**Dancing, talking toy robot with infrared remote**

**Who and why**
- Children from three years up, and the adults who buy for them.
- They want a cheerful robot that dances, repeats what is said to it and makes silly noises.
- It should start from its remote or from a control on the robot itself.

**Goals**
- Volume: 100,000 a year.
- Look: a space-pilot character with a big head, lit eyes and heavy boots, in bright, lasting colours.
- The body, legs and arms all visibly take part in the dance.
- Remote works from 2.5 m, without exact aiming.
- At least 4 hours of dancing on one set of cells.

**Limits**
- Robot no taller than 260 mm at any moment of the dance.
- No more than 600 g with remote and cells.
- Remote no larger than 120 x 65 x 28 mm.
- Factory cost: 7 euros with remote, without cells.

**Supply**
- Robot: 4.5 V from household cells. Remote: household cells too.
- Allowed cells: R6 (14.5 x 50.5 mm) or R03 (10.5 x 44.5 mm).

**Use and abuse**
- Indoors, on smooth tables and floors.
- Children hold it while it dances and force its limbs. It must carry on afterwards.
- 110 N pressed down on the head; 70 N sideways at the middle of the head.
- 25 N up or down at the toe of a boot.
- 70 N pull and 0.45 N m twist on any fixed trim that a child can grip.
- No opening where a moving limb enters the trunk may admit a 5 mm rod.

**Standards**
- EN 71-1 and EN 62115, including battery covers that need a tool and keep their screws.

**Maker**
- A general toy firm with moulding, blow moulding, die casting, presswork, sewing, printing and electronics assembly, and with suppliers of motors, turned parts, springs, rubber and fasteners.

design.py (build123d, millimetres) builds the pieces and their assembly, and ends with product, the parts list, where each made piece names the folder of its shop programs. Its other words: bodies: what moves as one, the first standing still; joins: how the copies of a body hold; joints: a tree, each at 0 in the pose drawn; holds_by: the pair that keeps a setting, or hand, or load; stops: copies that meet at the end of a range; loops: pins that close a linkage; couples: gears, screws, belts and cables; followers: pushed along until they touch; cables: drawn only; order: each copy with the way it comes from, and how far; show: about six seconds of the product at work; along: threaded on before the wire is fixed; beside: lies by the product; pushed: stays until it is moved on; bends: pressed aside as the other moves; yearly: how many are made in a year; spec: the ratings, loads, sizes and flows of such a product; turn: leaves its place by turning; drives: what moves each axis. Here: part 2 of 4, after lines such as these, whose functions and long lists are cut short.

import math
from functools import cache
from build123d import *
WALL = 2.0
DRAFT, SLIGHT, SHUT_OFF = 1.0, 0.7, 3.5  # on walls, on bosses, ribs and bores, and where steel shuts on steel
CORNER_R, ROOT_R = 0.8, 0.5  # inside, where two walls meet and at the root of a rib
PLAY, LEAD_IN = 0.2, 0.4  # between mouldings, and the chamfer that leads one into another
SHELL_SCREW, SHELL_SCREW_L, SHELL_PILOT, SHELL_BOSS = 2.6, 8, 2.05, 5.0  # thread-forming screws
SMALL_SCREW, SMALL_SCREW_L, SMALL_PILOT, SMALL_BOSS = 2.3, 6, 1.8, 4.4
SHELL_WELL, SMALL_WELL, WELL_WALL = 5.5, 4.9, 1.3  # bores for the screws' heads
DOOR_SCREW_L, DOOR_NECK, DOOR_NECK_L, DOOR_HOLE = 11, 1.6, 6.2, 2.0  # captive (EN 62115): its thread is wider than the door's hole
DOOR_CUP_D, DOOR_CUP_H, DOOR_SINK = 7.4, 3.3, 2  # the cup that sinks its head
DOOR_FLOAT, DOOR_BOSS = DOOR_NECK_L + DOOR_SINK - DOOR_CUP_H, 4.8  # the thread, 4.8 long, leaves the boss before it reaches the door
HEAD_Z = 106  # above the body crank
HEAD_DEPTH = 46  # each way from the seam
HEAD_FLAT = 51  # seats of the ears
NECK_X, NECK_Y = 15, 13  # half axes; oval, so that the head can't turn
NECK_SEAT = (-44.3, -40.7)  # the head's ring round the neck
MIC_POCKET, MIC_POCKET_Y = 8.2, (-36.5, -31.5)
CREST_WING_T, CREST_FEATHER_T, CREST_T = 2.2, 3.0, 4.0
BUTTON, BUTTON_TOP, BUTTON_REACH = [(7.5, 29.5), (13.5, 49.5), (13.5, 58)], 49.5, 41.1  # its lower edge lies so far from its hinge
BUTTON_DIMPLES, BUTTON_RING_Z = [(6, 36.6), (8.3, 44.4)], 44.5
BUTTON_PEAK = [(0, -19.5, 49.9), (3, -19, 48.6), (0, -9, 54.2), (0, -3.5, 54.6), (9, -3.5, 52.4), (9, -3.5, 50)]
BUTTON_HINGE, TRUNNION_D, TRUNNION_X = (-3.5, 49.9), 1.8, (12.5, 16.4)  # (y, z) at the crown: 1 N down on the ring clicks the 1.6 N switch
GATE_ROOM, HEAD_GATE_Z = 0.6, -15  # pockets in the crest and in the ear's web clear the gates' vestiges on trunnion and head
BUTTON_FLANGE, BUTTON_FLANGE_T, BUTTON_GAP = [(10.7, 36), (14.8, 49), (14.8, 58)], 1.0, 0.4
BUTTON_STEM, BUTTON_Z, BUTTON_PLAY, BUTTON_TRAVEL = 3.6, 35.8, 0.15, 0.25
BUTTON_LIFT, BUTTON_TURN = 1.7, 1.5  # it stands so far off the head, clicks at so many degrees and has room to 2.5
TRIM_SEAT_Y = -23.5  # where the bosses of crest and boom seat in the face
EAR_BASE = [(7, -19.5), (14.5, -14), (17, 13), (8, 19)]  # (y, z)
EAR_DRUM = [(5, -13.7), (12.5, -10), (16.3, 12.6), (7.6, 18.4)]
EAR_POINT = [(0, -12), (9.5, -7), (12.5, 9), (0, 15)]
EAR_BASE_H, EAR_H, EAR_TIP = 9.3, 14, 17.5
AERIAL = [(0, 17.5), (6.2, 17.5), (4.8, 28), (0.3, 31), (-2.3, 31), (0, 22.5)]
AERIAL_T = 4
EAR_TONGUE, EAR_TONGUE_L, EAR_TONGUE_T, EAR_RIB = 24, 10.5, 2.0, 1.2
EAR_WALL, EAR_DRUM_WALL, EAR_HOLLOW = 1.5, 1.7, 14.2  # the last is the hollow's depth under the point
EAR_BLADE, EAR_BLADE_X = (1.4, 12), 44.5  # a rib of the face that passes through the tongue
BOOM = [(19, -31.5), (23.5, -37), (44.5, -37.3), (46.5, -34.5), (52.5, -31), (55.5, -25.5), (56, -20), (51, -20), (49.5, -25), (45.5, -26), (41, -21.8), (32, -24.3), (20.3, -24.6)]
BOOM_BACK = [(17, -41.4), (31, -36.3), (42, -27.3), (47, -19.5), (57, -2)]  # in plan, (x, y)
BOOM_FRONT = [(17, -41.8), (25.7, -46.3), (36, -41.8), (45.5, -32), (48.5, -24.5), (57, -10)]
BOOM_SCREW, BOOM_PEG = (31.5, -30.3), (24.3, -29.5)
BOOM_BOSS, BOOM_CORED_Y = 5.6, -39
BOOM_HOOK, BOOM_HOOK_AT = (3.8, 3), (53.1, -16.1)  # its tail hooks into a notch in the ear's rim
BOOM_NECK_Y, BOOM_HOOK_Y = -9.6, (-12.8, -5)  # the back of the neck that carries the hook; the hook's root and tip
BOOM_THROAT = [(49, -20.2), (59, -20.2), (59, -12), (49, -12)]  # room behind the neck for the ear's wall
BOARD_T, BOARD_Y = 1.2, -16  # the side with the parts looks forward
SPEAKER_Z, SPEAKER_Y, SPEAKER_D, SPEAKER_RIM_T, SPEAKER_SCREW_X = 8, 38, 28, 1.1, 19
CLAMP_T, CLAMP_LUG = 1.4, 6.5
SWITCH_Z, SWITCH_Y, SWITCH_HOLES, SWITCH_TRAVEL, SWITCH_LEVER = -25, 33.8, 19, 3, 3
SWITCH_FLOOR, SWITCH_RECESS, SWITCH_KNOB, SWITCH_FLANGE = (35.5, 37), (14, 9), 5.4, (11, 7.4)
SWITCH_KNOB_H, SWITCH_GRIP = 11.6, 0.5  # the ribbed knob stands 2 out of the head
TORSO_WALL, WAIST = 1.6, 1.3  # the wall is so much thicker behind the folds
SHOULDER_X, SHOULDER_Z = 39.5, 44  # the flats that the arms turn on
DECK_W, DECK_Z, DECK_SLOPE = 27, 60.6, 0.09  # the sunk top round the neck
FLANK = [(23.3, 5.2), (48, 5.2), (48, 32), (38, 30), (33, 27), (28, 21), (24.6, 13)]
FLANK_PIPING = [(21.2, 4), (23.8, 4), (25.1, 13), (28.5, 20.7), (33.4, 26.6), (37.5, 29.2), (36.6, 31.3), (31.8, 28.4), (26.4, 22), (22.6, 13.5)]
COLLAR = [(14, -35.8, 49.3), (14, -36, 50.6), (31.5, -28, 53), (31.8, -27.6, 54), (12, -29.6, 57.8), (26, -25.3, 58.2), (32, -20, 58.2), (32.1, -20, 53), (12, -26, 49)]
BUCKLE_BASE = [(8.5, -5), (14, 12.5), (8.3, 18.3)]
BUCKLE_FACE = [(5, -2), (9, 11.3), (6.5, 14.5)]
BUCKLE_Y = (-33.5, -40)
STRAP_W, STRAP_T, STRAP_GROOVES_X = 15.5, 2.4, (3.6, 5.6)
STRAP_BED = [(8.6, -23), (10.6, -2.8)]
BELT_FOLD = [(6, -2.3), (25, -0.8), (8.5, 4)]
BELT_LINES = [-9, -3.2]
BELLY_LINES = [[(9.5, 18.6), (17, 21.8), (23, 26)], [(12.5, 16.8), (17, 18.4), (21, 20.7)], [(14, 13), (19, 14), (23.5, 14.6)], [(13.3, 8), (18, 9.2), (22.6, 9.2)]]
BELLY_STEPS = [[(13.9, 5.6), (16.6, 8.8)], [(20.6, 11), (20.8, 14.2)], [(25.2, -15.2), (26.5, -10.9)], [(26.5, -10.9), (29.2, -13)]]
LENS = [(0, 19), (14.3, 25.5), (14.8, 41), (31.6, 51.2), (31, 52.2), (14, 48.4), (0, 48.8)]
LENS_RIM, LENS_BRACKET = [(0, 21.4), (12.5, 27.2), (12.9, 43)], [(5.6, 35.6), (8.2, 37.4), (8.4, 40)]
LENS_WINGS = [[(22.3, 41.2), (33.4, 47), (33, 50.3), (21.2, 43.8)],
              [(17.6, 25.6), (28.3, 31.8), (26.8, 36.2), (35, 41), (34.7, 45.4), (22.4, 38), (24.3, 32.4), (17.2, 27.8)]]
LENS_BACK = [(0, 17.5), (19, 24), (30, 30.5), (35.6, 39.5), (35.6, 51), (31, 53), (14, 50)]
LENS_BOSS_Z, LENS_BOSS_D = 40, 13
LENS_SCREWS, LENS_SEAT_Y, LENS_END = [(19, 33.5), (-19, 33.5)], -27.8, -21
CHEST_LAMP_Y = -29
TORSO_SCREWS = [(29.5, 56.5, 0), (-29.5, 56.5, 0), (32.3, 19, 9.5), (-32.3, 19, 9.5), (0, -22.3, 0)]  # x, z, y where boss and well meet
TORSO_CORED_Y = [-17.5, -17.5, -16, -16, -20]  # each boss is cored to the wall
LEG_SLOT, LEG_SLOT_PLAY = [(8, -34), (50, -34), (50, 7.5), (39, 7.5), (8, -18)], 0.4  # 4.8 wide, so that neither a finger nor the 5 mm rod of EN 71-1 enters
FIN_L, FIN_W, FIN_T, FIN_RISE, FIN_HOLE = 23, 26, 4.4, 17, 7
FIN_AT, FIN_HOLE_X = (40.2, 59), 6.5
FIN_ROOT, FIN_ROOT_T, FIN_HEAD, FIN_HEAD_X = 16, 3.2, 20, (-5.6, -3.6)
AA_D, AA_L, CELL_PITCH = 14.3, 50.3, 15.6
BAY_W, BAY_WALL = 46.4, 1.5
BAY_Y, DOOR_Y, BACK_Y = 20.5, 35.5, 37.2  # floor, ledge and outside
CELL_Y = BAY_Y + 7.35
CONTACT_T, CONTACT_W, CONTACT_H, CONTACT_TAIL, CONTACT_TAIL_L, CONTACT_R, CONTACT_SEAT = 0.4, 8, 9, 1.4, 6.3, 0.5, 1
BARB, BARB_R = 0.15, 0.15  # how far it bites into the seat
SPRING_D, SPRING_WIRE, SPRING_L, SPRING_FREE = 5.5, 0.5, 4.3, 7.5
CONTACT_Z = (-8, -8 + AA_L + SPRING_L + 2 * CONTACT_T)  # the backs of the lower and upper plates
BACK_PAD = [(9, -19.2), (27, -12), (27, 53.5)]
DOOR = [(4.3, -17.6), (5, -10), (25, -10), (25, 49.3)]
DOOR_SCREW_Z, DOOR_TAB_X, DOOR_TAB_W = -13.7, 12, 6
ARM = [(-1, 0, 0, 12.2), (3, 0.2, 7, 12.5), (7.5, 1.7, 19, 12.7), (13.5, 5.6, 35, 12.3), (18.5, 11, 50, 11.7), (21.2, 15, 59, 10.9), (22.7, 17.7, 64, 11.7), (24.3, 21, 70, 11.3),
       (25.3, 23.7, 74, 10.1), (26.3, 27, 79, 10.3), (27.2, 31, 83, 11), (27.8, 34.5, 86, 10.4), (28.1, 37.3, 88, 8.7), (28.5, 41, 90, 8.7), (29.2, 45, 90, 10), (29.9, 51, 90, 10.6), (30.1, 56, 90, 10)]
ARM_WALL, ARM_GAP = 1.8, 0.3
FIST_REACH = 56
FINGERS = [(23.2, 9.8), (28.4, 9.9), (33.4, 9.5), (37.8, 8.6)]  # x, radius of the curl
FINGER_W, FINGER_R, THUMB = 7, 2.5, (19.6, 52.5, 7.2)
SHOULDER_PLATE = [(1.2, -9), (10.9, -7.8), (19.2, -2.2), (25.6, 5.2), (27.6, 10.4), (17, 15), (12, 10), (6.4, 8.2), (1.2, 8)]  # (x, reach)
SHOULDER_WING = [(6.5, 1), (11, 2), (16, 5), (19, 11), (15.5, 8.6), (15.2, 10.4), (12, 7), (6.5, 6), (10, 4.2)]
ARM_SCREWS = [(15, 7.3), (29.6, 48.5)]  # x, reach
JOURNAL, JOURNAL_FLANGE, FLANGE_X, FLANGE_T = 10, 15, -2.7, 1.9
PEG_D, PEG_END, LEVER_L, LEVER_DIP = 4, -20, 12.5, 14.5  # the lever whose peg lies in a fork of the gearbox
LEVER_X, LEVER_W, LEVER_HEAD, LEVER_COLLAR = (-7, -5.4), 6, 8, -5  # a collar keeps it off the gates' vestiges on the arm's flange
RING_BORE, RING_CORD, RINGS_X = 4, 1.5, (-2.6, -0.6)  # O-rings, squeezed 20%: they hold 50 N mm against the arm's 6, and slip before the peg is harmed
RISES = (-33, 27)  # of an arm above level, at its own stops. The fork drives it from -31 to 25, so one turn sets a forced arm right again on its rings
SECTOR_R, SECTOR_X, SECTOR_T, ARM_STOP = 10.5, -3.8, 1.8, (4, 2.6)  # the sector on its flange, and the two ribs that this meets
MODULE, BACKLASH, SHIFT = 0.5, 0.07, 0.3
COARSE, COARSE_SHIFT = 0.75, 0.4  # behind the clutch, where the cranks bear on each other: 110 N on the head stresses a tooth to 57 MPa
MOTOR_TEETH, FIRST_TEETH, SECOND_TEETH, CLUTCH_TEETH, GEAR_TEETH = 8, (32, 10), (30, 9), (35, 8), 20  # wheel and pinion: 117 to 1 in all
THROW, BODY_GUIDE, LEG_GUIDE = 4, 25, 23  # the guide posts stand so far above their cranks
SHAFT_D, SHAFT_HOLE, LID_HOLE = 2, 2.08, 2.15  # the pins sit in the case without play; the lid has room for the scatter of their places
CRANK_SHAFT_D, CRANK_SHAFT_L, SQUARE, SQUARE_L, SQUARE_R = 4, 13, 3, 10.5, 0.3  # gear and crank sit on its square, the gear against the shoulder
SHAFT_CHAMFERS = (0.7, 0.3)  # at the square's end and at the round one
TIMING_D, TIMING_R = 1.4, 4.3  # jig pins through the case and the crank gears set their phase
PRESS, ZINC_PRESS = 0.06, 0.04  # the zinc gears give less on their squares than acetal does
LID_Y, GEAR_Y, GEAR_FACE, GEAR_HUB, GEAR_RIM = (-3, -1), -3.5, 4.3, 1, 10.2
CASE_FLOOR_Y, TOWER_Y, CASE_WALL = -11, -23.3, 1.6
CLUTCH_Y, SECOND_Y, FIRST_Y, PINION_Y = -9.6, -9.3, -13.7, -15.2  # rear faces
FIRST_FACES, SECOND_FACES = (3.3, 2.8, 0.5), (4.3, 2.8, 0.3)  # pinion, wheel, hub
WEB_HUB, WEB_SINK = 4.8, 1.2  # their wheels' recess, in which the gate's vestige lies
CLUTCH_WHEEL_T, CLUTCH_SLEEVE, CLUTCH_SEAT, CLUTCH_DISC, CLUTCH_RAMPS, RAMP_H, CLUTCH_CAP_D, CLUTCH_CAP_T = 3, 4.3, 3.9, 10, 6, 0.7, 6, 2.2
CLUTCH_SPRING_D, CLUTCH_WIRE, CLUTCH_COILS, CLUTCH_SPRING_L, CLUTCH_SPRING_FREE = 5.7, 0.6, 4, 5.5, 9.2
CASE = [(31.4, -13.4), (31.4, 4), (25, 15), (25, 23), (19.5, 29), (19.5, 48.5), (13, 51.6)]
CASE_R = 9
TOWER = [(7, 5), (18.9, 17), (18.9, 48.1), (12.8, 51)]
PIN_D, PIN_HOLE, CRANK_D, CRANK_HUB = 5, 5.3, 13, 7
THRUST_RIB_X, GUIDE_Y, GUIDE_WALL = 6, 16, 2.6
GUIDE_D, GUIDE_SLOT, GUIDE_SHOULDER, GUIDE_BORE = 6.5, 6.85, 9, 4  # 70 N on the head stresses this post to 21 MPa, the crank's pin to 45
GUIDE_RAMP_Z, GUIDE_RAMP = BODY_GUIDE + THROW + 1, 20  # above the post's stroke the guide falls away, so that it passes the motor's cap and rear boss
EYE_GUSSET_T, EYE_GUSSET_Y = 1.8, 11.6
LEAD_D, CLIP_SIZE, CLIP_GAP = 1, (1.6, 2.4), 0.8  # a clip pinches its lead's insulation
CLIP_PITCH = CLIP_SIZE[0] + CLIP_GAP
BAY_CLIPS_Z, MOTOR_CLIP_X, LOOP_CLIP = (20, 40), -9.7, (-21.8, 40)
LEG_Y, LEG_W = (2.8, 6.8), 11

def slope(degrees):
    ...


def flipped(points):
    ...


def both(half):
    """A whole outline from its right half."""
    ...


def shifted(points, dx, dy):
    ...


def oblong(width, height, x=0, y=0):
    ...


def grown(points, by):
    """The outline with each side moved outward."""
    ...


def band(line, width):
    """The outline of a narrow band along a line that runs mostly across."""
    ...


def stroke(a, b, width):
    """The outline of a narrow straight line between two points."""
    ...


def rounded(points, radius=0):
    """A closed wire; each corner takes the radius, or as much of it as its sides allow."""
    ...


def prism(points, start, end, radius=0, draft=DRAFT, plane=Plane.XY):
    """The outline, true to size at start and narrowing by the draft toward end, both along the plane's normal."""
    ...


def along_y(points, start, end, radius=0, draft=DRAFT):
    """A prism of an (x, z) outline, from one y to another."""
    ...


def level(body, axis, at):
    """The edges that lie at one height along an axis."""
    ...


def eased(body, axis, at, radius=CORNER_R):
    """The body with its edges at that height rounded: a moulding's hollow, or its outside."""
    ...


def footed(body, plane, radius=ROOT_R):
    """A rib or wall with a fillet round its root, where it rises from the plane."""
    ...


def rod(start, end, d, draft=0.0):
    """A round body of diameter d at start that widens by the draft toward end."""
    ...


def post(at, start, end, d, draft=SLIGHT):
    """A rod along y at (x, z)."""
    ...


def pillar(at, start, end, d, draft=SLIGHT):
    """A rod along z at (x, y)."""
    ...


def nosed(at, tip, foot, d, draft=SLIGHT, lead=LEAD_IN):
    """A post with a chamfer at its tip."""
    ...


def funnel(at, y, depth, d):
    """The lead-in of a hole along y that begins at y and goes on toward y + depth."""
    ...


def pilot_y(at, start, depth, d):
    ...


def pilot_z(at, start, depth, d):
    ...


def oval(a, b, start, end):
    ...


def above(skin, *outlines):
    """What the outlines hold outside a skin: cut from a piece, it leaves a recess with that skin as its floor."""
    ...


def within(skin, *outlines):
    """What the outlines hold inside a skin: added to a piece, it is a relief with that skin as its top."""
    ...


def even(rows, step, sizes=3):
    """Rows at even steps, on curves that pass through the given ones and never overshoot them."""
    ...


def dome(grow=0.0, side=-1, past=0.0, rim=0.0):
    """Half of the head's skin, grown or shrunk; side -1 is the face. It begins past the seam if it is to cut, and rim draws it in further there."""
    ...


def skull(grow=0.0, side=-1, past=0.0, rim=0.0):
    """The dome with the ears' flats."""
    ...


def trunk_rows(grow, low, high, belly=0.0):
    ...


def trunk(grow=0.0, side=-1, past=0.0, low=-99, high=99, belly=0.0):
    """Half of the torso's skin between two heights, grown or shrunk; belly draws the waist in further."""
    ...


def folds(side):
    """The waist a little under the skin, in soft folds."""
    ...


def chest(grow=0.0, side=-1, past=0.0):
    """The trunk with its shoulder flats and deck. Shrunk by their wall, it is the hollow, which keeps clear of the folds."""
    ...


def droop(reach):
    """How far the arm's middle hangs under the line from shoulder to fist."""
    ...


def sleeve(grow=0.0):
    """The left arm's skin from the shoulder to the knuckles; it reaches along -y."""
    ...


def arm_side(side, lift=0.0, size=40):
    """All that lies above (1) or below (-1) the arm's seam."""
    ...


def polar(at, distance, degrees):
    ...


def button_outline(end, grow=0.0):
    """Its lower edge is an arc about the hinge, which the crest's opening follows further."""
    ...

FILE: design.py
def button_sides(grow=0.0):
    """What the button's flange stays within; it narrows from the hinge forward."""
    return along_y(oblong(2 * (BUTTON_FLANGE[-1][0] + grow), 60, 0, BUTTON_RING_Z), BUTTON_HINGE[0] + 1, -2 * HEAD_DEPTH, draft=SHUT_OFF)


def make_crest_button():
    (y, z), (inner, outer), flange_x = BUTTON_HINGE, TRUNNION_X, BUTTON_FLANGE[-1][0]
    ring = post((0, BUTTON_RING_Z), -20, -HEAD_DEPTH, 7.2).cut(post((0, BUTTON_RING_Z), -19, -HEAD_DEPTH - 1, 5.4, -SLIGHT))
    dimples = [along_y(oblong(2.6, 4, *at), -22, -HEAD_DEPTH, 1, 0) for at in both(BUTTON_DIMPLES)]
    knuckles = [along_y(oblong(flange_x - inner, TRUNNION_D + 0.04, way * (flange_x + inner - 0.2) / 2, z), y, y - 11, draft=SLIGHT) for way in (1, -1)]
    with BuildPart() as button:
        add(within(dome(CREST_T + 0.6), button_outline(y)))
        add(above(dome(CREST_T), ring, *dimples, along_y(oblong(40, 10, 0, BUTTON_TOP + 5), 0, -HEAD_DEPTH, draft=-SLIGHT)), mode=Mode.SUBTRACT)
        add(within(dome(BUTTON_LIFT + BUTTON_FLANGE_T), along_y(both(BUTTON_FLANGE), y, -HEAD_DEPTH, draft=SLIGHT)))  # flange under the crest
        add(ConvexPolyhedron(list({(way * x, y, z) for x, y, z in BUTTON_PEAK for way in (1, -1)}), mode=Mode.PRIVATE))
        add(dome(BUTTON_LIFT), mode=Mode.SUBTRACT)
        add(within(dome(BUTTON_LIFT + 1), *knuckles))
        add(button_sides(), mode=Mode.INTERSECT)
        add([axle(way * (inner + 0.1), way * outer, TRUNNION_D, y, z) for way in (1, -1)])
        add(within(dome(2.6), nosed((0, BUTTON_Z), BOARD_Y - 5 - BUTTON_PLAY, -HEAD_DEPTH, BUTTON_STEM, lead=0.8)))  # stem, just short of the tactile switch
    return button.part


def ear_point(grow=0.0):
    """The pyramid on the ear's drum."""
    return ConvexPolyhedron([(EAR_H - 0.5 + grow, y, z) for y, z in grown(both(EAR_POINT), grow)] + [(EAR_TIP + grow, 0, 0)], mode=Mode.PRIVATE)


def ear_pockets():
    """The four hollows between the web and the rib across it."""
    web, rib = (prism(oblong(*size), 0, EAR_TIP, 0, -SLIGHT, Plane.YZ) for size in ((EAR_TONGUE_T - 0.06, 50), (50, EAR_RIB)))
    with BuildPart() as pockets:
        for outline, high, wall, draft in ((EAR_BASE, EAR_BASE_H, EAR_WALL, 2), (EAR_DRUM, EAR_H, EAR_DRUM_WALL, 3)):
            add(eased(prism(grown(both(outline), -wall), 0, high - wall, 1.2, draft, Plane.YZ), Axis.X, high - wall))
        add(within(prism(oblong(50, 50), 0, EAR_HOLLOW, draft=0, plane=Plane.YZ), ear_point(-WALL)))
        add([web, rib], mode=Mode.SUBTRACT)
        roots = pockets.edges().filter_by(lambda edge: any(all(abs((edge @ t).dot(way)) < EAR_TONGUE_T for t in (0, 0.5, 1)) for way in (Axis.Y.direction, Axis.Z.direction)))
        fillet(roots - level(pockets, Axis.X, 0), ROOT_R)
    return pockets.part


def ear_window(start, end):
    return along_y(grown(oblong(*EAR_BLADE, EAR_BLADE_X - HEAD_FLAT), 0.08), start, end, draft=0)


def ear_notch():
    """The notch in the rim that slides over the boom's hook."""
    (wide, high), (x, z) = BOOM_HOOK, BOOM_HOOK_AT
    return prism(oblong(12, high + 2 * PLAY, BOOM_NECK_Y, z), 0, x + wide / 2 + PLAY - HEAD_FLAT, 0, SLIGHT, Plane.YZ)


def make_ear():
    """Its rim lies on x = 0, and its tongue points into the head."""
    with BuildPart() as ear:
        add(prism(both(EAR_BASE), 0, EAR_BASE_H, 1, 2, Plane.YZ))
        add(prism(both(EAR_DRUM), 0, EAR_H, 1, 2, Plane.YZ))
        add(ear_point())
        add(within(prism(oblong(AERIAL_T, 80), -2.4, 7, 0, 3, Plane.YZ), along_y(AERIAL, -AERIAL_T, AERIAL_T, draft=0)))
        aerial_root = ear.edges().filter_by(lambda edge: all(abs((edge @ t).Y) < AERIAL_T and abs((edge @ t).Z - EAR_BASE[-1][1]) < 0.5 for t in (0, 1)))
        fillet(aerial_root.filter_by_position(Axis.X, 1, AERIAL[1][0]), CORNER_R)
        add([ear_pockets(), ear_notch(), prism(oblong(2 * EAR_TONGUE_T, 4, 0, HEAD_GATE_Z), -1, GATE_ROOM, draft=0, plane=Plane.YZ)], mode=Mode.SUBTRACT)
        add(prism(oblong(EAR_TONGUE_T - 0.1, EAR_TONGUE + 0.2), 0.5, -EAR_TONGUE_L, 0, SLIGHT, Plane.YZ))
        add(ear_window(-2, 2), mode=Mode.SUBTRACT)
    return ear.part


def behind_boom(by=0.0):
    """All that lies behind the boom's back."""
    line = shifted(BOOM_BACK, 0, by)
    return prism([(0, line[0][1]), *line, (75, line[-1][1]), (75, 20), (0, 20)], -60, 0, draft=0)


def boom_hook():
    """The finger that enters the ear, with its lead-in."""
    root, tip = BOOM_HOOK_Y
    steps = ((root, -0.05), (tip - 1, -0.13), (tip, -LEAD_IN))
    return Solid.make_loft([Plane.XZ.offset(-y) * rounded(grown(oblong(*BOOM_HOOK, *BOOM_HOOK_AT), grow), ROOT_R) for y, grow in steps], ruled=True)


def make_boom():
    hollow = [(21.8, -31.3), (24.8, -34.9), (42.5, -35.2), (42.5, -27), (40, -24.6), (32, -26.7), (22.8, -27)]
    (wide, high), (hook_x, hook_z) = BOOM_HOOK, BOOM_HOOK_AT
    boss = post(BOOM_SCREW, TRIM_SEAT_Y, -41.8, BOOM_BOSS).mirror(Plane.XY.offset(BOOM_SCREW[1]))  # its seam lies in the tie
    tie = along_y(shifted(oblong(BOOM_BOSS - WALL, BOOM_BOSS, *BOOM_SCREW), 0, BOOM_BOSS / 2), -20, -48, draft=-SLIGHT)  # from the boss to the upper wall
    with BuildPart() as boom:
        add([along_y(BOOM, -1, -48, 1.2, SLIGHT), along_y(oblong(wide, 3 * high, hook_x, hook_z - high), BOOM_NECK_Y, -48, ROOT_R, SLIGHT)])
        add(prism([*BOOM_FRONT, (57, 5), (17, 5)], -45, -10, draft=0), mode=Mode.INTERSECT)
        add(along_y(BOOM_THROAT, BOOM_NECK_Y, 0, draft=-SLIGHT), mode=Mode.SUBTRACT)
        for edge, way in ((-28, 1), (-31.5, -1)):  # the bevels along the block
            add(Solid.make_loft([Plane.YZ.offset(x) * rounded([(y - 0.5, edge), (y + 3.5, edge + 9 * way), (y - 5, edge + 9 * way)])
                                 for x, y in ((19, -49.5), *BOOM_FRONT[1:4], (48, -29.5))], ruled=True), mode=Mode.SUBTRACT)
        add([behind_boom(), skull(0.15), within(prism([*shifted(BOOM_FRONT, 0, 3.6), (57, 5), (17, 5)], -45, -15, draft=0), along_y(hollow, -20, -48, 1) - tie)], mode=Mode.SUBTRACT)
        add([boss, post(BOOM_PEG, -32.5, -43, 2.4), boom_hook()])
        add(pilot_y(BOOM_SCREW, TRIM_SEAT_Y, BOOM_CORED_Y - TRIM_SEAT_Y, SMALL_PILOT), mode=Mode.SUBTRACT)
    return boom.part


def make_speaker_clamp():
    with BuildPart() as clamp:
        with BuildSketch():
            Circle(SPEAKER_D / 2 + 1)
            SlotCenterToCenter(2 * SPEAKER_SCREW_X, CLAMP_LUG)
            Circle(SPEAKER_D / 2 - 1.7, mode=Mode.SUBTRACT)
            with GridLocations(2 * SPEAKER_SCREW_X, 0, 2, 1):
                Circle((SMALL_SCREW + PLAY) / 2, mode=Mode.SUBTRACT)
        extrude(amount=CLAMP_T)
    return clamp.part


def make_switch_cap():
    with BuildPart() as cap:
        add(prism(oblong(*SWITCH_FLANGE), 0, 1.2, 1))
        add(prism(oblong(SWITCH_KNOB, SWITCH_KNOB), 1, SWITCH_KNOB_H, 0.8, SLIGHT))
        add([prism(oblong(0.9, SWITCH_KNOB - 1.2, x), SWITCH_KNOB_H - 0.5, SWITCH_KNOB_H + SWITCH_GRIP, 0, 5) for x in (-1.7, 0, 1.7)])
        add([prism(oblong(SWITCH_LEVER - PRESS, SWITCH_LEVER - PRESS), 0, 5, draft=0), prism(oblong(SWITCH_LEVER - 0.4, SWITCH_LEVER - 0.4), 5, SWITCH_KNOB_H - 1.2)], mode=Mode.SUBTRACT)
    return cap.part


def make_microphone_sleeve():
    with BuildPart() as sleeve_ring:
        with BuildSketch(Plane.XZ):
            Polygon((2.9, 0), (MIC_POCKET / 2 + 0.2, 0), (MIC_POCKET / 2 + 0.2, 3.4), (MIC_POCKET / 2 - 0.4, 4), (1.5, 4), (1.5, 2.9), (2.9, 2.9), align=None)
        revolve(axis=Axis.Z)
    return sleeve_ring.part


# ---------------------------------------------------------------- torso
def neck(side):
    """Half of the neck: a step under the head's ring and a flange over it."""
    low, high = (HEAD_Z + z for z in NECK_SEAT)
    with BuildPart() as half:
        add(oval(NECK_X, NECK_Y, DECK_Z - 2.5, high + 1))
        add(oval(NECK_X + 1.2, NECK_Y + 1.2, DECK_Z - 2.5, low) & along_y(oblong(60, 10, 0, low - PLAY - 5), 0, side * 20))
        add(oval(NECK_X + 2.2, NECK_Y + 2.2, high + PLAY, high + 3) & along_y(oblong(60, 2, 0, high + PLAY + 1), 0, side * 20, draft=SLIGHT))
        add(along_y(oblong(60, high + 2.2 - DECK_Z + 6, 0, (high + 2.2 + DECK_Z - 6) / 2), 0, side * 20, draft=SLIGHT), mode=Mode.INTERSECT)
    return half.part


def torso_notches(side):
    """Openings in the seam, for the leads, the arms' journals, the fins and, behind the seam, the legs."""
    notches = [oval(NECK_X - WALL, NECK_Y - WALL, DECK_Z - 5, HEAD_Z)]
    span = along_y(oblong(2 * (SHOULDER_X + 2), 2 * JOURNAL, 0, SHOULDER_Z), -side * JOURNAL, side * JOURNAL, draft=SHUT_OFF)
    for way in (1, -1):
        notches += [rod((way * (SHOULDER_X - 4), 0, SHOULDER_Z), (way * (SHOULDER_X + 2), 0, SHOULDER_Z), JOURNAL + 0.3) & span,
                    *(Pos(way * FIN_AT[0], 0, FIN_AT[1]) * Rot(0, -way * FIN_RISE, 0) * along_y(oblong(long, FIN_ROOT_T + 0.05, way * x), side * (half + 0.1), -side * 2, draft=-draft)
                      for long, x, half, draft in ((7, -1.5, FIN_ROOT / 2, SHUT_OFF), (2.2, sum(FIN_HEAD_X) / 2, FIN_HEAD / 2, SLIGHT)))]
    if side > 0:
        notches += [along_y(points, LEG_Y[1] + LEG_SLOT_PLAY, -2, draft=-SHUT_OFF) for points in (LEG_SLOT, flipped(LEG_SLOT))]
    return notches


def slot_lips():
    """Lips of the front half that fill the legs' slots up to the struts."""
    sections = []
    for y, inset in ((-0.6, 0.1), (LEG_Y[0] - LEG_SLOT_PLAY, 0.3)):
        outer, inner = (Edge.make_spline([Vector(wide, y, z) for z, wide, _, _ in trunk_rows(grow, -99, 14, belly)], parameters=list(range(len(trunk_rows(0, -99, 14)))))
                        for grow, belly in ((-inset, 0), (inset - TORSO_WALL, WAIST)))
        sections.append(Wire([outer, Edge.make_line(outer @ 1, inner @ 1), inner, Edge.make_line(inner @ 0, outer @ 0)]))
    lip = Solid.make_loft(sections, ruled=True) & along_y(LEG_SLOT, LEG_Y[0], -1, draft=-SHUT_OFF)
    return [lip, lip.mirror(Plane.YZ)]


def flanks(side):
    return above(folds(side), *(along_y(points, -side * 0.5, side * 40, 0, -SLIGHT) for points in (FLANK, flipped(FLANK))))


def crotch_strap(side, top):
    grooves = [along_y(oblong(0.6, 40, x, top - 20), -side, side * 45, draft=-SLIGHT) for offset in STRAP_GROOVES_X for x in (offset, -offset)]
    grooves += [along_y(oblong(STRAP_W + 3, 0.6, 0, BELT_LINES[0]), side * 14, side * 45, draft=-SLIGHT)]
    with BuildPart() as strap:
        add(within(trunk(STRAP_T, side, high=6), along_y(oblong(STRAP_W + 1, 40, 0, top - 20), -side, side * 45)))
        add(above(trunk(STRAP_T - 0.5, side, 0.5, high=6), *grooves), mode=Mode.SUBTRACT)
        add(within(trunk(STRAP_T / 2, side, high=6), along_y(both(STRAP_BED), side * 15, side * 45)))
    return strap.part


def buckle(grow=0.0):
    faces = zip((BUCKLE_BASE, BUCKLE_FACE), (BUCKLE_Y[0] - grow, BUCKLE_Y[1] - grow))
    return Solid.make_loft([Plane.XZ.offset(-y) * rounded(grown(both(half), grow), 0.8) for half, y in faces], ruled=True)


def lens_windows(grow=0.0):
    shapes = [both(LENS), *LENS_WINGS, *map(flipped, LENS_WINGS)]
    return [along_y(grown(points, grow + 0.1), LENS_END + 2, -40, 1, SLIGHT) for points in shapes]


def make_front_torso():
    lines = [along_y(band(line, 0.7), -26, -40, draft=-SLIGHT) for half in BELLY_LINES for line in (half, flipped(half))]
    lines += [along_y(oblong(26, 0.6, x, z), -14, -40, draft=-SLIGHT) for z in BELT_LINES for x in (22.5, -22.5)]
    lines += [along_y(stroke(*ends, 0.6), -18, -40, draft=-SLIGHT) for half in BELLY_STEPS for ends in (half, flipped(half))]
    with BuildPart() as room:
        add(chest(-WALL, -1, 1))
        add(buckle(-WALL - 0.2))
        add([post((x, z), y, -40, SHELL_BOSS) for x, z, y in TORSO_SCREWS], mode=Mode.SUBTRACT)
        add([along_y(oblong(8, 3.6, x + math.copysign(4, x), z), -0.5, -40, 0, -SLIGHT) for x, z, y in TORSO_SCREWS if y], mode=Mode.SUBTRACT)  # ribs that tie the long bosses
        add([post(at, LENS_SEAT_Y, -40, SMALL_BOSS) for at in LENS_SCREWS], mode=Mode.SUBTRACT)
        add([along_y(oblong(1.2, 7, x, 12), TOWER_Y - 0.3, -42, 0, -SLIGHT) for x in (THRUST_RIB_X, -THRUST_RIB_X)], mode=Mode.SUBTRACT)  # the gearbox slides on these
    with BuildPart() as shell:
        add(chest())
        add([flanks(-1), above(trunk(-0.4, -1, 1, -16, 32), *lines)], mode=Mode.SUBTRACT)
        add([crotch_strap(-1, -3), within(trunk(0.7, -1, 0, -4, 36), *(along_y(points, -9, -40, 0, SLIGHT) for half in (FLANK_PIPING, BELT_FOLD) for points in (half, flipped(half))))])
        add([buckle(), ConvexPolyhedron([(way * x, y, z) for x, y, z in COLLAR for way in (1, -1)], mode=Mode.PRIVATE), neck(-1)])
        add(room.part, mode=Mode.SUBTRACT)
        add([nosed((x, z), y + 1, -1, SHELL_BOSS - 0.2 * (not y)) for x, z, y in TORSO_SCREWS])  # spigots that locate the rear half
        add(slot_lips())
        add([*torso_notches(-1), *(window - over_collar() for window in lens_windows())], mode=Mode.SUBTRACT)
        add([pilot_y((x, z), 1, end - 1, SHELL_PILOT) for (x, z, _), end in zip(TORSO_SCREWS, TORSO_CORED_Y)], mode=Mode.SUBTRACT)
        add([post((x, z), 0, y + 2, SHELL_SCREW + 0.1) for x, z, y in TORSO_SCREWS if y], mode=Mode.SUBTRACT)  # the long screws pass down to their pilots
        add([pilot_y(at, LENS_SEAT_Y, -5.3, SMALL_PILOT) for at in LENS_SCREWS], mode=Mode.SUBTRACT)
    return shell.part


def over_collar():
    return along_y(oblong(80, 10, 0, 57.6), 0, -45, draft=0)


def bay(grow=0.0):
    """The room for the cells; the contacts lie in seats in its end walls."""
    seat = CONTACT_SEAT if grow < BAY_WALL else 0.1
    low, high = CONTACT_Z[0] + seat, CONTACT_Z[1] - seat
    wall = min(grow, BAY_WALL)
    room = along_y(grown(oblong(BAY_W, high - low, 0, (low + high) / 2), grow), BAY_Y - wall, BACK_Y + 2, CORNER_R + PLAY + wall, -SLIGHT)
    return eased(room, Axis.Y, BAY_Y - wall, CORNER_R + wall)


def bay_contacts():
    """Middle, width and end (0 below, 1 above) of the two single and two bridging contacts."""
    return [(-CELL_PITCH, CONTACT_W, 1), (CELL_PITCH, CONTACT_W, 0), (-CELL_PITCH / 2, CONTACT_W + CELL_PITCH, 0), (CELL_PITCH / 2, CONTACT_W + CELL_PITCH, 1)]


def contact_seat(frame, width, depth):
    """The dovetail that a contact slides into; its back leans away for draft."""
    outline = [(-CONTACT_H / 2, 0), (depth, -(depth + CONTACT_H / 2) * slope(SLIGHT)), (depth, 2), (-CONTACT_H / 2, 2)]
    lip = width / 2 - CONTACT_SEAT + CONTACT_T
    dovetail = both([(width / 2, -1), (width / 2, CONTACT_T + 0.05), (lip, CONTACT_SEAT + 0.05), (lip, 3)])
    return frame * within(prism(outline, -width, width, draft=0, plane=Plane.YZ), along_y(dovetail, -CONTACT_H, depth + 1, draft=0))


def bay_end(x, end, inward=0.0):
    """A place at the lower (0) or upper (1) end of the bay, its +z into the bay and its -y toward the floor."""
    return Pos(x, CELL_Y, CONTACT_Z[end]) * Rot(0, 180 * end, 0) * Pos(0, 0, inward)


def door_ledge(grow=0.0):
    return along_y(grown(both(DOOR), PLAY + grow), DOOR_Y - grow, BACK_Y + 1, 2, 0)


def torso_well(x, z, y, grow=0.0):
    """The well for a torso screw's head; those in the flanks are open to the side."""
    floor = y + (1 + WALL) * (1 - grow / WELL_WALL)
    if y:
        return along_y(grown(oblong(3 * SHELL_WELL, SHELL_WELL, x + math.copysign(SHELL_WELL, x), z), grow), floor, HEAD_DEPTH, SHELL_WELL / 2 + grow, -SLIGHT)
    return post((x, z), floor, HEAD_DEPTH, SHELL_WELL + 2 * grow)


def back_room(grow=0.0):
    """The hollows of the back pad, over and under the bay."""
    low, high = CONTACT_Z[0] - BAY_WALL - PLAY, CONTACT_Z[1] + BAY_WALL + PLAY
    top = oblong(BAY_W - 2, 3, 0, high + 1.5), DOOR_Y + grow
    foot = both([(8.5, -17.4), (BAY_W / 2 - 2, -12), (BAY_W / 2 - 2, low)]), DOOR_Y - BAY_WALL + grow
    return [eased(along_y(grown(outline, grow), 22, end, CORNER_R + 2 * PLAY, SLIGHT), Axis.Y, end) for outline, end in (top, foot)]


def lead_clip(height, count=1):
    """Pegs on z = 0 that leads are pressed between; these run along y, the first through the origin and the next beside it toward +x."""
    half, (_, long) = CLIP_SIZE[0] / 2, CLIP_SIZE
    peg = both([(half, -0.5), (half, height - LEAD_IN), (half - LEAD_IN, height)])
    return [along_y(shifted(peg, (k - 0.5) * CLIP_PITCH, 0), -long / 2, long / 2, draft=0) for k in range(count + 1)]

def make_rear_torso():
    low, high = CONTACT_Z
    with BuildPart() as guide:  # the eye on the body crank with its gussets, the slot round the guide post, the leads' clips and the arms' stops
        add(post((0, 0), LEG_Y[0], BAY_Y, PIN_HOLE + 3))
        add(along_y(oblong(GUIDE_SLOT + 2 * GUIDE_WALL, GUIDE_SLOT + 2 * THROW + 3.6, 0, BODY_GUIDE), GUIDE_Y, BAY_Y, 4, -SLIGHT))
        ramp_end = GUIDE_RAMP_Z + (BAY_Y - GUIDE_Y) / slope(GUIDE_RAMP)
        add(prism([(GUIDE_Y, GUIDE_RAMP_Z), (BAY_Y, ramp_end), (GUIDE_Y, ramp_end)], -BAY_W / 2, BAY_W / 2, draft=0, plane=Plane.YZ), mode=Mode.SUBTRACT)
        across = prism(both([(BAY_W / 2 + 1, BAY_Y), (BAY_W / 2 + 1, 17), (6, EYE_GUSSET_Y)]), -5, 5, draft=0)
        upright = prism([(BAY_Y, low - 1), (15, low - 1), (EYE_GUSSET_Y, -5), (EYE_GUSSET_Y, 6), (GUIDE_Y + 0.3, 17), (BAY_Y, 17)], -5, 5, draft=0, plane=Plane.YZ)
        for outline, web, foot in ((across, (60, EYE_GUSSET_T), oblong(BAY_W - 2, 5)), (upright, (EYE_GUSSET_T, 60), oblong(5, 20, 0, 4))):
            gusset = along_y(oblong(*web), 11, BAY_Y, draft=-SLIGHT)
            add([within(outline, gusset), within(footed(gusset, Plane.XZ.offset(BAY_WALL - BAY_Y)), along_y(foot, BAY_Y - BAY_WALL - 1, BAY_Y, draft=0))])
        for x, z, count in (*((CELL_PITCH, z, 1) for z in BAY_CLIPS_Z), (*LOOP_CLIP, 2)):
            add([Pos(x, BAY_Y - BAY_WALL, z) * Rot(90, 0, 0) * peg for peg in lead_clip(BAY_Y - BAY_WALL - GUIDE_Y - PLAY, count)])
        add([along_y(oblong(*ARM_STOP, way * (SHOULDER_X - 2.2), SHOULDER_Z + up * (SECTOR_R - 1.2)), -2, 24, draft=-SLIGHT) for way in (1, -1) for up in (1, -1)])
    with BuildPart() as room:
        add(chest(-WALL, 1, 1))
        add(bay(BAY_WALL + 0.2), mode=Mode.SUBTRACT)
        fillet(room.edges(Select.NEW), CORNER_R)
        add(back_room())
        add([guide.part, post((0, DOOR_SCREW_Z), BACK_Y - DOOR_SINK - DOOR_SCREW_L - 2, BACK_Y, DOOR_BOSS)], mode=Mode.SUBTRACT)
        add(post((0, DOOR_SCREW_Z), BACK_Y - DOOR_CUP_H - BAY_WALL, BACK_Y, DOOR_CUP_D + 3), mode=Mode.SUBTRACT)
        add([torso_well(*screw, WELL_WALL) for screw in TORSO_SCREWS], mode=Mode.SUBTRACT)
        fillet(room.edges(Select.NEW).filter_by_position(Axis.Z, 0, SHOULDER_Z), ROOT_R)
    with BuildPart() as shell:
        add(chest(0, 1))
        add(flanks(1), mode=Mode.SUBTRACT)
        add(along_y(grown(both(BACK_PAD), 0.9), 12, BACK_Y, 5, 2))
        fillet(shell.edges(Select.NEW).filter_by(lambda edge: abs(edge.tangent_at(0.5).Y) < 0.97), CORNER_R)
        add(neck(1))
        add(within(trunk(STRAP_T, 1, high=6), along_y(oblong(STRAP_W - 1, 10, 0, -31.2), -1, 22)))
        add(room.part, mode=Mode.SUBTRACT)
        add([bay(), door_ledge(), *torso_notches(1), *(torso_well(*screw) for screw in TORSO_SCREWS)], mode=Mode.SUBTRACT)
        add([along_y(oblong(1.3, high - low - 8, x, (low + high) / 2), BAY_Y + 5, BAY_Y - 0.5, 0, -SLIGHT) for x in (CELL_PITCH / 2, -CELL_PITCH / 2)])
        fillet(shell.edges(Select.NEW), ROOT_R)
        cuts = [contact_seat(bay_end(x, end), wide, BACK_Y - CELL_Y) for x, wide, end in bay_contacts()]
        cuts += [along_y(oblong(CONTACT_TAIL + 0.6, 1.2, x, CONTACT_Z[end] + 0.6 - 1.2 * end), BAY_Y - 2, CELL_Y - CONTACT_H / 2, draft=-SLIGHT) for x, wide, end in bay_contacts()[:2]]
        cuts += [along_y(oblong(DOOR_TAB_W + 0.6, 4.6, x, high + 0.6), DOOR_Y - 2.2, DOOR_Y, draft=0) for x in (DOOR_TAB_X, -DOOR_TAB_X)]
        slot = oblong(GUIDE_SLOT, GUIDE_SLOT + 2 * THROW + 0.6, 0, BODY_GUIDE)
        cuts += [post((0, 0), LEG_Y[0], BAY_Y - BAY_WALL, PIN_HOLE, -SLIGHT), funnel((0, 0), LEG_Y[0], LEAD_IN + 0.1, PIN_HOLE)]
        cuts += [along_y(slot, GUIDE_Y, BAY_Y - BAY_WALL, 3, SLIGHT), along_y(grown(slot, LEAD_IN), GUIDE_Y - 0.1, GUIDE_Y + LEAD_IN, 3, 45)]
        cuts += [post((0, DOOR_SCREW_Z), BACK_Y - DOOR_CUP_H, BACK_Y, DOOR_CUP_D + 2 * PLAY), post((0, DOOR_SCREW_Z), BACK_Y - DOOR_CUP_H - DOOR_FLOAT, DOOR_Y, SMALL_SCREW + PLAY),
                 pilot_y((0, DOOR_SCREW_Z), BACK_Y - DOOR_SINK - DOOR_NECK_L + 1, DOOR_NECK_L - DOOR_SCREW_L - 1.7, SMALL_PILOT)]
        cuts += [hole for x, z, y in TORSO_SCREWS for hole in (post((x, z), y - 1, y + 1, SHELL_BOSS + PLAY, 0), funnel((x, z), y, LEAD_IN, SHELL_BOSS + PLAY), post((x, z), y, y + 4, SHELL_SCREW + PLAY, 0))]
        add(cuts, mode=Mode.SUBTRACT)
    return shell.part


def lens_skin(grow):
    return trunk(grow, -1, 1, 12, 58)


def lens_lining(by=0.0):
    """A skin just inside the front torso's wall."""
    return trunk(-WALL - 0.1 - by, -1, 1, 10, 58, 0.45 * WALL)


def make_chest_lens():
    shield, *wings = (window - over_collar() for window in lens_windows(-0.15))
    slashes = [along_y(band([(x, z), (x + 0.65 * long, z + 0.76 * long)], 1.5), -30, -40, draft=0) for x, z, long in ((-10, 29, 6), (-8, 23.8, 10.5), (-3.5, 28, 5), (-1.7, 23.3, 10), (5.3, 25.3, 11))]
    chevron = along_y(band([(-13, 43.5), (-10.5, 42.6), (0, 47.6), (10.5, 42.6), (13, 43.5)], 0.8), -30, -40, draft=0)
    lines = [along_y(stroke(*ends, 0.6), -30, -40, draft=0) for half in (LENS_RIM, LENS_BRACKET) for line in (half, flipped(half)) for ends in zip(line, line[1:])]
    with BuildPart() as lens:
        add(within(lens_lining(), along_y(both(LENS_BACK), LENS_END, -40, 2)))
        add(within(lens_skin(-0.2), *wings))
        add(within(lens_skin(0.7), shield))
        add(above(lens_skin(0.3), *slashes, chevron, *lines), mode=Mode.SUBTRACT)
        add([rod((0, -37.8, LENS_BOSS_Z), (0, -35, LENS_BOSS_Z), LENS_BOSS_D - 5, 50), post((0, LENS_BOSS_Z), -35, -32.5, LENS_BOSS_D + 1.6), *(post(at, -36.9, -35, 1.4, 10) for at in both([(11.3, 34.5)]))])
        add([lens_lining(1.6), along_y(oblong(90, 90, 0, 35), LENS_END, 0, draft=0), within(lens_skin(-1.2), along_y(both([(0, 21.2), (12.3, 26.8), (12.7, 46.6)]), -17, -40, 1, SLIGHT))], mode=Mode.SUBTRACT)
        add(within(lens_lining(0.6), *(post(at, LENS_SEAT_Y + 1.4, -40, SMALL_BOSS + 3) for at in LENS_SCREWS)))
        add(post((0, LENS_BOSS_Z), CHEST_LAMP_Y - 1, -35.5, 5.4))
        add([post(at, LENS_SEAT_Y, -34, SMALL_BOSS + 2 * PLAY) for at in LENS_SCREWS], mode=Mode.SUBTRACT)
        add([post(at, -29, -25, SMALL_SCREW + PLAY, 0) for at in LENS_SCREWS] + [post((0, LENS_BOSS_Z), CHEST_LAMP_Y, -34.4, 3.15, 0)], mode=Mode.SUBTRACT)
    return lens.part


def make_battery_door():
    top = DOOR[-1][1]
    with BuildPart() as door:
        add(along_y(both(DOOR), DOOR_Y, BACK_Y, 2))
        for x in (DOOR_TAB_X, -DOOR_TAB_X):  # tabs that hook under the back pad
            add([along_y(oblong(DOOR_TAB_W, 1.8, x, top - 0.9), DOOR_Y, DOOR_Y - 1.5, draft=0), along_y(oblong(DOOR_TAB_W, 3.4, x, top - 0.1), DOOR_Y - 0.15, DOOR_Y - 1.5, draft=0)])
        add([along_y(oblong(18, 1.2, 0, z), BACK_Y - 0.4, BACK_Y + 1, 0.5, 0) for z in (-5, -2, 1)], mode=Mode.SUBTRACT)
        add(post((0, DOOR_SCREW_Z), BACK_Y - DOOR_CUP_H, DOOR_Y + 0.5, DOOR_CUP_D))
        add([post((0, DOOR_SCREW_Z), BACK_Y - DOOR_SINK, BACK_Y + 1, SMALL_WELL), post((0, DOOR_SCREW_Z), DOOR_Y - 3, BACK_Y, DOOR_HOLE, 0)], mode=Mode.SUBTRACT)
    return door.part


def make_fin():
    """Its shoulders lie on x = 0, and its root has a head that stays behind the wall."""
    end, neck_end = FIN_HEAD_X
    with BuildPart() as fin:
        with BuildSketch():
            with Locations((-2, 0)):
                Ellipse(FIN_L + 2, FIN_W / 2)
            with Locations((FIN_HOLE_X, 0)):
                Circle(FIN_HOLE / 2, mode=Mode.SUBTRACT)
        extrude(amount=FIN_T / 2, both=True)
        fillet(fin.faces().filter_by(GeomType.PLANE).edges(), FIN_T / 2 - 0.4)
        split(bisect_by=Plane.YZ)
        with BuildSketch():
            Polygon(*[(x, y) for y, x in both([(FIN_HEAD / 2, end), (FIN_HEAD / 2, neck_end), (FIN_ROOT / 2, neck_end), (FIN_ROOT / 2, 1.5)])][::-1], align=None)
        extrude(amount=FIN_ROOT_T / 2, both=True)
        ridge = FIN_ROOT_T / 2 + FIN_ROOT / 2 * slope(SHUT_OFF)  # the root tapers like its notch
        add(prism(both([(0, -ridge), (FIN_ROOT / 2, -FIN_ROOT_T / 2), (FIN_ROOT / 2, FIN_ROOT_T / 2), (0, ridge)]), neck_end, 1.5, draft=0, plane=Plane.YZ))
    return fin.part


def contact_corners(width, tail):
    """Corners and radii of a flat contact with a barb on each edge, the bay's floor toward -y; the single ones have a solder tail."""
    edge, y = width / 2 - BARB, CONTACT_H / 2
    half = [(CONTACT_TAIL / 2, -y - CONTACT_TAIL_L, CONTACT_R), (CONTACT_TAIL / 2, -y, BARB_R)] if tail else []
    half += [(edge, -y, CONTACT_R), (edge, -0.5, BARB_R), (width / 2 + BARB, 1.5, BARB_R), (edge, 1.9, BARB_R), (edge, y, CONTACT_R)]
    return [*half, *((-x, y, radius) for x, y, radius in reversed(half))]


def contact(width, tail):
    corners = contact_corners(width, tail)
    with BuildPart() as plate:
        with BuildSketch() as blank:
            Polygon(*[corner[:2] for corner in corners], align=None)
            for x, y, radius in corners:
                fillet(blank.vertices().sort_by_distance((x, y, 0))[0], radius)
        extrude(amount=CONTACT_T)
    return plate.part


def make_single_contact():
    return contact(CONTACT_W, True)


def make_bridge_contact():
    return contact(CONTACT_W + CELL_PITCH, False)


def coil(outer, wire, length):
    with BuildPart() as spring:
        with BuildSketch():
            Circle(outer / 2)
            Circle(outer / 2 - wire, mode=Mode.SUBTRACT)
        extrude(amount=length)
    return spring.part


def make_contact_spring():
    return coil(SPRING_D, SPRING_WIRE, SPRING_L)


# ---------------------------------------------------------------- arms
def curl(x, reach, radius, width, z=0.0, rim=FINGER_R):
    """A curled finger or a flange: a disc about x with coned faces and a round rim."""
    edge = width / 2 - (radius - 1) * slope(4)
    with BuildPart() as finger:
        with BuildSketch(Plane((x, -reach, z))) as profile:
            Polygon(*both([(width / 2, 0), (width / 2, 1), (edge, radius)]), align=None)
            fillet(profile.vertices().group_by(Axis.Y)[-1], rim)
        revolve(axis=Axis((x, -reach, z), (1, 0, 0)))
    return finger.part


def inboard(x):
    """All that lies on the torso's side of a face at x, which leans away from the seam for draft."""
    return along_y([(-9, -20), (x + 20 * slope(DRAFT), -20), (x, 0), (x + 20 * slope(DRAFT), 20), (-9, 20)], -30, 30, draft=0)


def axle(start, end, d, y=0.0, z=0.0):
    return rod((start, y, z), (end, y, z), d)


@cache
def arm_room(grow=0.0):
    return sleeve(grow - ARM_WALL).cut(inboard(ARM_WALL - grow)).fuse(curl(30.3, FIST_REACH - 0.3, 6.9 + grow / 2, 17 + grow, rim=3.5), axle(-8, 4, JOURNAL - 2 * (ARM_WALL - grow)))


def stop_sector():
    """It stands forward from the flange; at either end of the arm's travel one of its edges lies in the torso's seam."""
    low, high = RISES
    plane = Plane.YZ.offset(SECTOR_X - SECTOR_T)
    ends = [polar((0, 0), 2 * SECTOR_R, turn) for turn in (90 + high, 180, 270 + low)]
    thin = SECTOR_T / 2 - SECTOR_R * slope(DRAFT)
    section = shifted(both([(thin, -SECTOR_R - 1), (SECTOR_T / 2, 0), (thin, SECTOR_R + 1)]), SECTOR_X, 0)
    return axle(SECTOR_X - SECTOR_T, 0, 2 * SECTOR_R) & prism([(0, 0), *ends], 0, 2 * SECTOR_T, draft=0, plane=plane) & along_y(section, -SECTOR_R - 1, 1, draft=0)


@cache
def whole_arm():
    groove = along_y(both([(0.55, -16), (0.25, 0), (0.55, 16)]), -14, 14, draft=0)
    rings = [Pos(x, -reach, droop(reach)) * Rot(0, 0, -heading) * groove for x, reach, heading, _ in even(ARM, 2.7, 2)[2:7]]
    with BuildPart() as arm:
        add(sleeve())
        add([above(sleeve(-0.3), *rings), inboard(0)], mode=Mode.SUBTRACT)
        for outline, rise in ((SHOULDER_PLATE, 0.3), (SHOULDER_WING, 0.7)):
            add(within(sleeve(rise), prism([(x, -reach) for x, reach in outline], -0.5, 16, 0.6, SLIGHT)))
        add([*(curl(x, FIST_REACH, radius, FINGER_W) for x, radius in FINGERS), curl(*THUMB, FINGER_W, -1.2)])
        add([axle(FLANGE_X - 1, 1, JOURNAL), curl(FLANGE_X - FLANGE_T / 2, 0, JOURNAL_FLANGE / 2, FLANGE_T + 0.6, rim=0.3), stop_sector()])
        add(arm_room(), mode=Mode.SUBTRACT)
    return arm.part


def arm_screws():
    """Place of each screw, and the height at which boss and well meet."""
    return [((x, -reach), droop(reach) - 1.4) for x, reach in ARM_SCREWS]


@cache
def make_left_arm_top():
    with BuildPart() as half:
        add(whole_arm())
        add(arm_side(-1), mode=Mode.SUBTRACT)
        add(within(sleeve(-ARM_WALL / 2), *(pillar(at, z, 15, SMALL_BOSS) for at, z in arm_screws())))
        add([pilot_z(at, z, 9, SMALL_PILOT) for at, z in arm_screws()], mode=Mode.SUBTRACT)
    return half.part


def arm_well(at, z, grow=0.0):
    return pillar(at, z - 1.4 + grow, -22, SMALL_WELL + 2 * grow)


@cache
def make_left_arm_bottom():
    with BuildPart() as half:
        add(whole_arm())
        add(arm_side(1), mode=Mode.SUBTRACT)
        add(within(sleeve(-ARM_WALL / 2), *(pillar(at, z + 1, -22, SMALL_WELL + 2 * WELL_WALL) for at, z in arm_screws())))
        add([hole for at, z in arm_screws() for hole in (arm_well(at, z), pillar(at, z, z + 2, SMALL_BOSS + PLAY, 0), pillar(at, z - 2, z + 1, SMALL_SCREW + PLAY, 0))], mode=Mode.SUBTRACT)
    return half.part


def make_arm_lever():
    """It lies in the left arm's journal, its peg on +y and its head behind the arm's wall."""
    head = ARM_WALL + 2 * PLAY
    groove = [(RINGS_X[0] - 1, RING_BORE / 2), (RINGS_X[1] + 1, RING_BORE / 2)]
    land = JOURNAL / 2 - ARM_WALL - PLAY / 2
    with BuildPart() as lever:
        with BuildSketch():
            Polygon((LEVER_X[0], 0), (LEVER_X[0], LEVER_HEAD / 2), (LEVER_COLLAR, LEVER_HEAD / 2), (LEVER_COLLAR, land), (groove[0][0], land), *groove, (groove[1][0], land), (head, land), (head, LEVER_HEAD / 2),
                    (head + 1, LEVER_HEAD / 2), (head + 1.6, RING_BORE / 2), (head + 1.6, 0), align=None)
        revolve(axis=Axis.X)
        with BuildSketch(Plane.YZ.offset(LEVER_X[0])):
            SlotCenterPoint((LEVER_L / 2, 0), (LEVER_L, 0), LEVER_W)
        extrude(amount=LEVER_X[1] - LEVER_X[0])
        add(axle(PEG_END, LEVER_X[0], PEG_D, LEVER_L))
    return lever.part


def other_hand(left):
    with BuildPart() as right:
        add(left)
        mirror(about=Plane.YZ, mode=Mode.REPLACE)
    return right.part


def make_right_arm_top():
    return other_hand(make_left_arm_top())


def make_right_arm_bottom():
    return other_hand(make_left_arm_bottom())


# ---------------------------------------------------------------- gearbox, all
def teeth(count, shift, module):
    """The face of an involute gear of 20 degrees, with a tooth on +x."""
    pressure, pitch = math.radians(20), module * count / 2
    base, root, tip = pitch * math.cos(pressure), pitch - module * (1.25 - shift), pitch + module * (1 + shift) - 0.05 * (count < 12)

    def flank(radius, turn, way):
        roll = math.acos(min(base / radius, 1))
        half = (math.pi / 2 + 2 * shift * math.tan(pressure) - BACKLASH / module) / count + math.tan(pressure) - pressure - math.tan(roll) + roll
        return polar((0, 0), radius, turn + way * math.degrees(half))

    start, edges = max(base, root), []
    for turn in (360 * k / count for k in range(count)):
        edges += [Edge.make_three_point_arc(*(flank(radius, turn, way) for radius in (start, (start + tip) / 2, tip))) for way in (-1, 1)]
        edges += [Edge.make_line(flank(tip, turn, -1), flank(tip, turn, 1)), Edge.make_line(flank(root, turn, 1), flank(root, turn + 360 / count, -1))]
        edges += [Edge.make_line(flank(root, turn, way), flank(start, turn, way)) for way in (-1, 1) if start > root]
    return Face(Wire(edges))


def toothed(count, shift, start, end, module=MODULE):
    with BuildPart() as wheel:
        with BuildSketch(Plane.XY.offset(start)):
            add(teeth(count, shift, module))
        extrude(amount=end - start)
    return wheel.part


def bore(d, start, end, lead=0.3):
    """A hole along z with a lead-in at start."""
    way = math.copysign(lead, end - start)
    return pillar((0, 0), start, end, d, 0).fuse(pillar((0, 0), start + way, start, d, 45))


def recess(inner, outer, start, end):
    return pillar((0, 0), start, end, outer, -3).cut(pillar((0, 0), start, end, inner, 3))


def square_bore(start, end, plane=Plane.XY, press=PRESS):
    """The hole that is pressed on a crank shaft's square, with a lead-in at start."""
    outline, way = oblong(SQUARE - press, SQUARE - press), math.copysign(PLAY, end - start)
    return prism(outline, start, end, SQUARE_R, 0, plane).fuse(prism(outline, start + way, start, SQUARE_R, -45, plane))


def plain_gear(hub_d, turn=0.0):
    with BuildPart() as gear:
        add(Rot(0, 0, turn) * toothed(GEAR_TEETH, 0, 0, GEAR_FACE, COARSE))
        add([recess(hub_d, GEAR_RIM, 0, 1.1), recess(hub_d, GEAR_RIM, GEAR_FACE, GEAR_FACE - 1.1)], mode=Mode.SUBTRACT)
    return gear.part


def make_idler_gear():
    with BuildPart() as gear:
        add(plain_gear(SHAFT_D + 3))
        add(bore(SHAFT_HOLE, GEAR_FACE, 0), mode=Mode.SUBTRACT)
    return gear.part


def make_crank_gear():
    """Its timing hole, and a gap between two teeth, lie on +x under the crank's pin."""
    with BuildPart() as gear:
        add(plain_gear(CRANK_HUB, 180 / GEAR_TEETH))
        add(pillar((0, 0), GEAR_FACE + GEAR_HUB, GEAR_FACE - 1, CRANK_HUB - 0.4))
        add([square_bore(GEAR_FACE + GEAR_HUB, 0, press=ZINC_PRESS), pillar((TIMING_R, 0), 0, GEAR_FACE, TIMING_D, 0)], mode=Mode.SUBTRACT)
    return gear.part


def stepped_gear(wheel, pinion, pinion_face, wheel_face, hub):
    with BuildPart() as gear:
        add([toothed(pinion, SHIFT, 0, pinion_face), toothed(wheel, -SHIFT, pinion_face, pinion_face + wheel_face)])
        add(recess(WEB_HUB, MODULE * wheel - 4.2, pinion_face + wheel_face, pinion_face + wheel_face - WEB_SINK), mode=Mode.SUBTRACT)
        add(pillar((0, 0), pinion_face + wheel_face + hub, pinion_face + 1, 4))
        add(bore(SHAFT_HOLE, pinion_face + wheel_face + hub, 0), mode=Mode.SUBTRACT)
    return gear.part


def make_first_gear():
    return stepped_gear(*FIRST_TEETH, *FIRST_FACES)


def make_second_gear():
    return stepped_gear(*SECOND_TEETH, *SECOND_FACES)


def ramps(z, play=0.0):
    """The clutch's teeth, with flanks of 45 degrees on which it rides up when a leg is forced. Their grooves are longer by the play."""
    ridge = prism([(-RAMP_H - 0.2, z - 0.2), (RAMP_H + 0.2, z - 0.2), (0.1, z + RAMP_H - 0.1), (-0.1, z + RAMP_H - 0.1)], CLUTCH_SLEEVE / 2 - 0.5, CLUTCH_DISC / 2 - 0.2 + play, draft=0, plane=Plane.YZ)
    return [Rot(0, 0, 360 * k / CLUTCH_RAMPS) * ridge for k in range(CLUTCH_RAMPS)]


def make_clutch_pinion():
    face = GEAR_Y - CLUTCH_Y
    shoulder = face + CLUTCH_WHEEL_T + CLUTCH_SPRING_L
    with BuildPart() as pinion:
        add(toothed(CLUTCH_TEETH[1], COARSE_SHIFT, 0, GEAR_FACE + 0.3, COARSE))
        add([pillar((0, 0), GEAR_FACE + 0.3, face, CLUTCH_DISC, 0), pillar((0, 0), face, shoulder, CLUTCH_SLEEVE, -SLIGHT), pillar((0, 0), shoulder, shoulder + CLUTCH_CAP_T, CLUTCH_SEAT, 0)])
        add(ramps(face))
        add(bore(SHAFT_HOLE, 0, 20), mode=Mode.SUBTRACT)
    return pinion.part


def make_clutch_wheel():
    with BuildPart() as wheel:
        add(toothed(CLUTCH_TEETH[0], -SHIFT, 0, CLUTCH_WHEEL_T))
        add([recess(7, 12.4, CLUTCH_WHEEL_T, CLUTCH_WHEEL_T - 1), *ramps(0, PLAY), bore(CLUTCH_SLEEVE + PLAY, 0, CLUTCH_WHEEL_T, 0.1)], mode=Mode.SUBTRACT)
    return wheel.part


def make_clutch_spring():
    return coil(CLUTCH_SPRING_D, CLUTCH_WIRE, CLUTCH_SPRING_L)


def make_clutch_cap():
    with BuildPart() as cap:
        add(pillar((0, 0), 0, CLUTCH_CAP_T, CLUTCH_CAP_D, 0))
        add(bore(CLUTCH_SEAT - 0.09, 0, CLUTCH_CAP_T, 0.1), mode=Mode.SUBTRACT)
    return cap.part


def make_crank():
    """Its hub runs in the lid; the pin stands on +x."""
    hub, face, end = GEAR_Y + PLAY, LEG_Y[0] - PLAY, LEG_Y[1] + PLAY
    with BuildPart() as crank:
        add([post((0, 0), LID_Y[1] + PLAY, face, CRANK_D, -1), nosed((0, 0), hub, 0, CRANK_HUB, 0, 0.3), post((THROW, 0), face - 1, end, PIN_D - 0.05, 0)])
        chamfer(crank.edges().filter_by(GeomType.CIRCLE).group_by(Axis.Y)[-1], LEAD_IN)
        add([square_bore(-hub, 0.9 - face, Plane.XZ), pilot_y((THROW, 0), end, -SMALL_SCREW_L - 0.8, SMALL_PILOT)], mode=Mode.SUBTRACT)
    return crank.part


def make_crank_shaft():
    """Its square begins at z = 0; the round end runs in the case."""
    with BuildPart() as shaft:
        Cylinder(CRANK_SHAFT_D / 2, CRANK_SHAFT_L, align=(Align.CENTER, Align.CENTER, Align.MIN))
        for end, size in zip((0, -1), SHAFT_CHAMFERS):
            chamfer(shaft.edges().sort_by(Axis.Z)[end], size)
        with BuildSketch():
            Circle(CRANK_SHAFT_D)
            RectangleRounded(SQUARE, SQUARE, SQUARE_R, mode=Mode.SUBTRACT)
        extrude(amount=SQUARE_L, mode=Mode.SUBTRACT)
    return shaft.part


def case_outline(grow, start, end, draft=DRAFT):
    return along_y(grown(both(CASE), grow), start, end, CASE_R + grow, draft)


def case_room(grow=0.0):
    floor, front = CASE_FLOOR_Y + 2 - grow, TOWER_Y + 1.8 - grow
    return [eased(case_outline(grow - CASE_WALL, LID_Y[0] + 1, floor, SLIGHT), Axis.Y, floor),
            eased(along_y(grown(both(TOWER), grow - CASE_WALL), CASE_FLOOR_Y + 3, front, 3, SLIGHT), Axis.Y, front)]
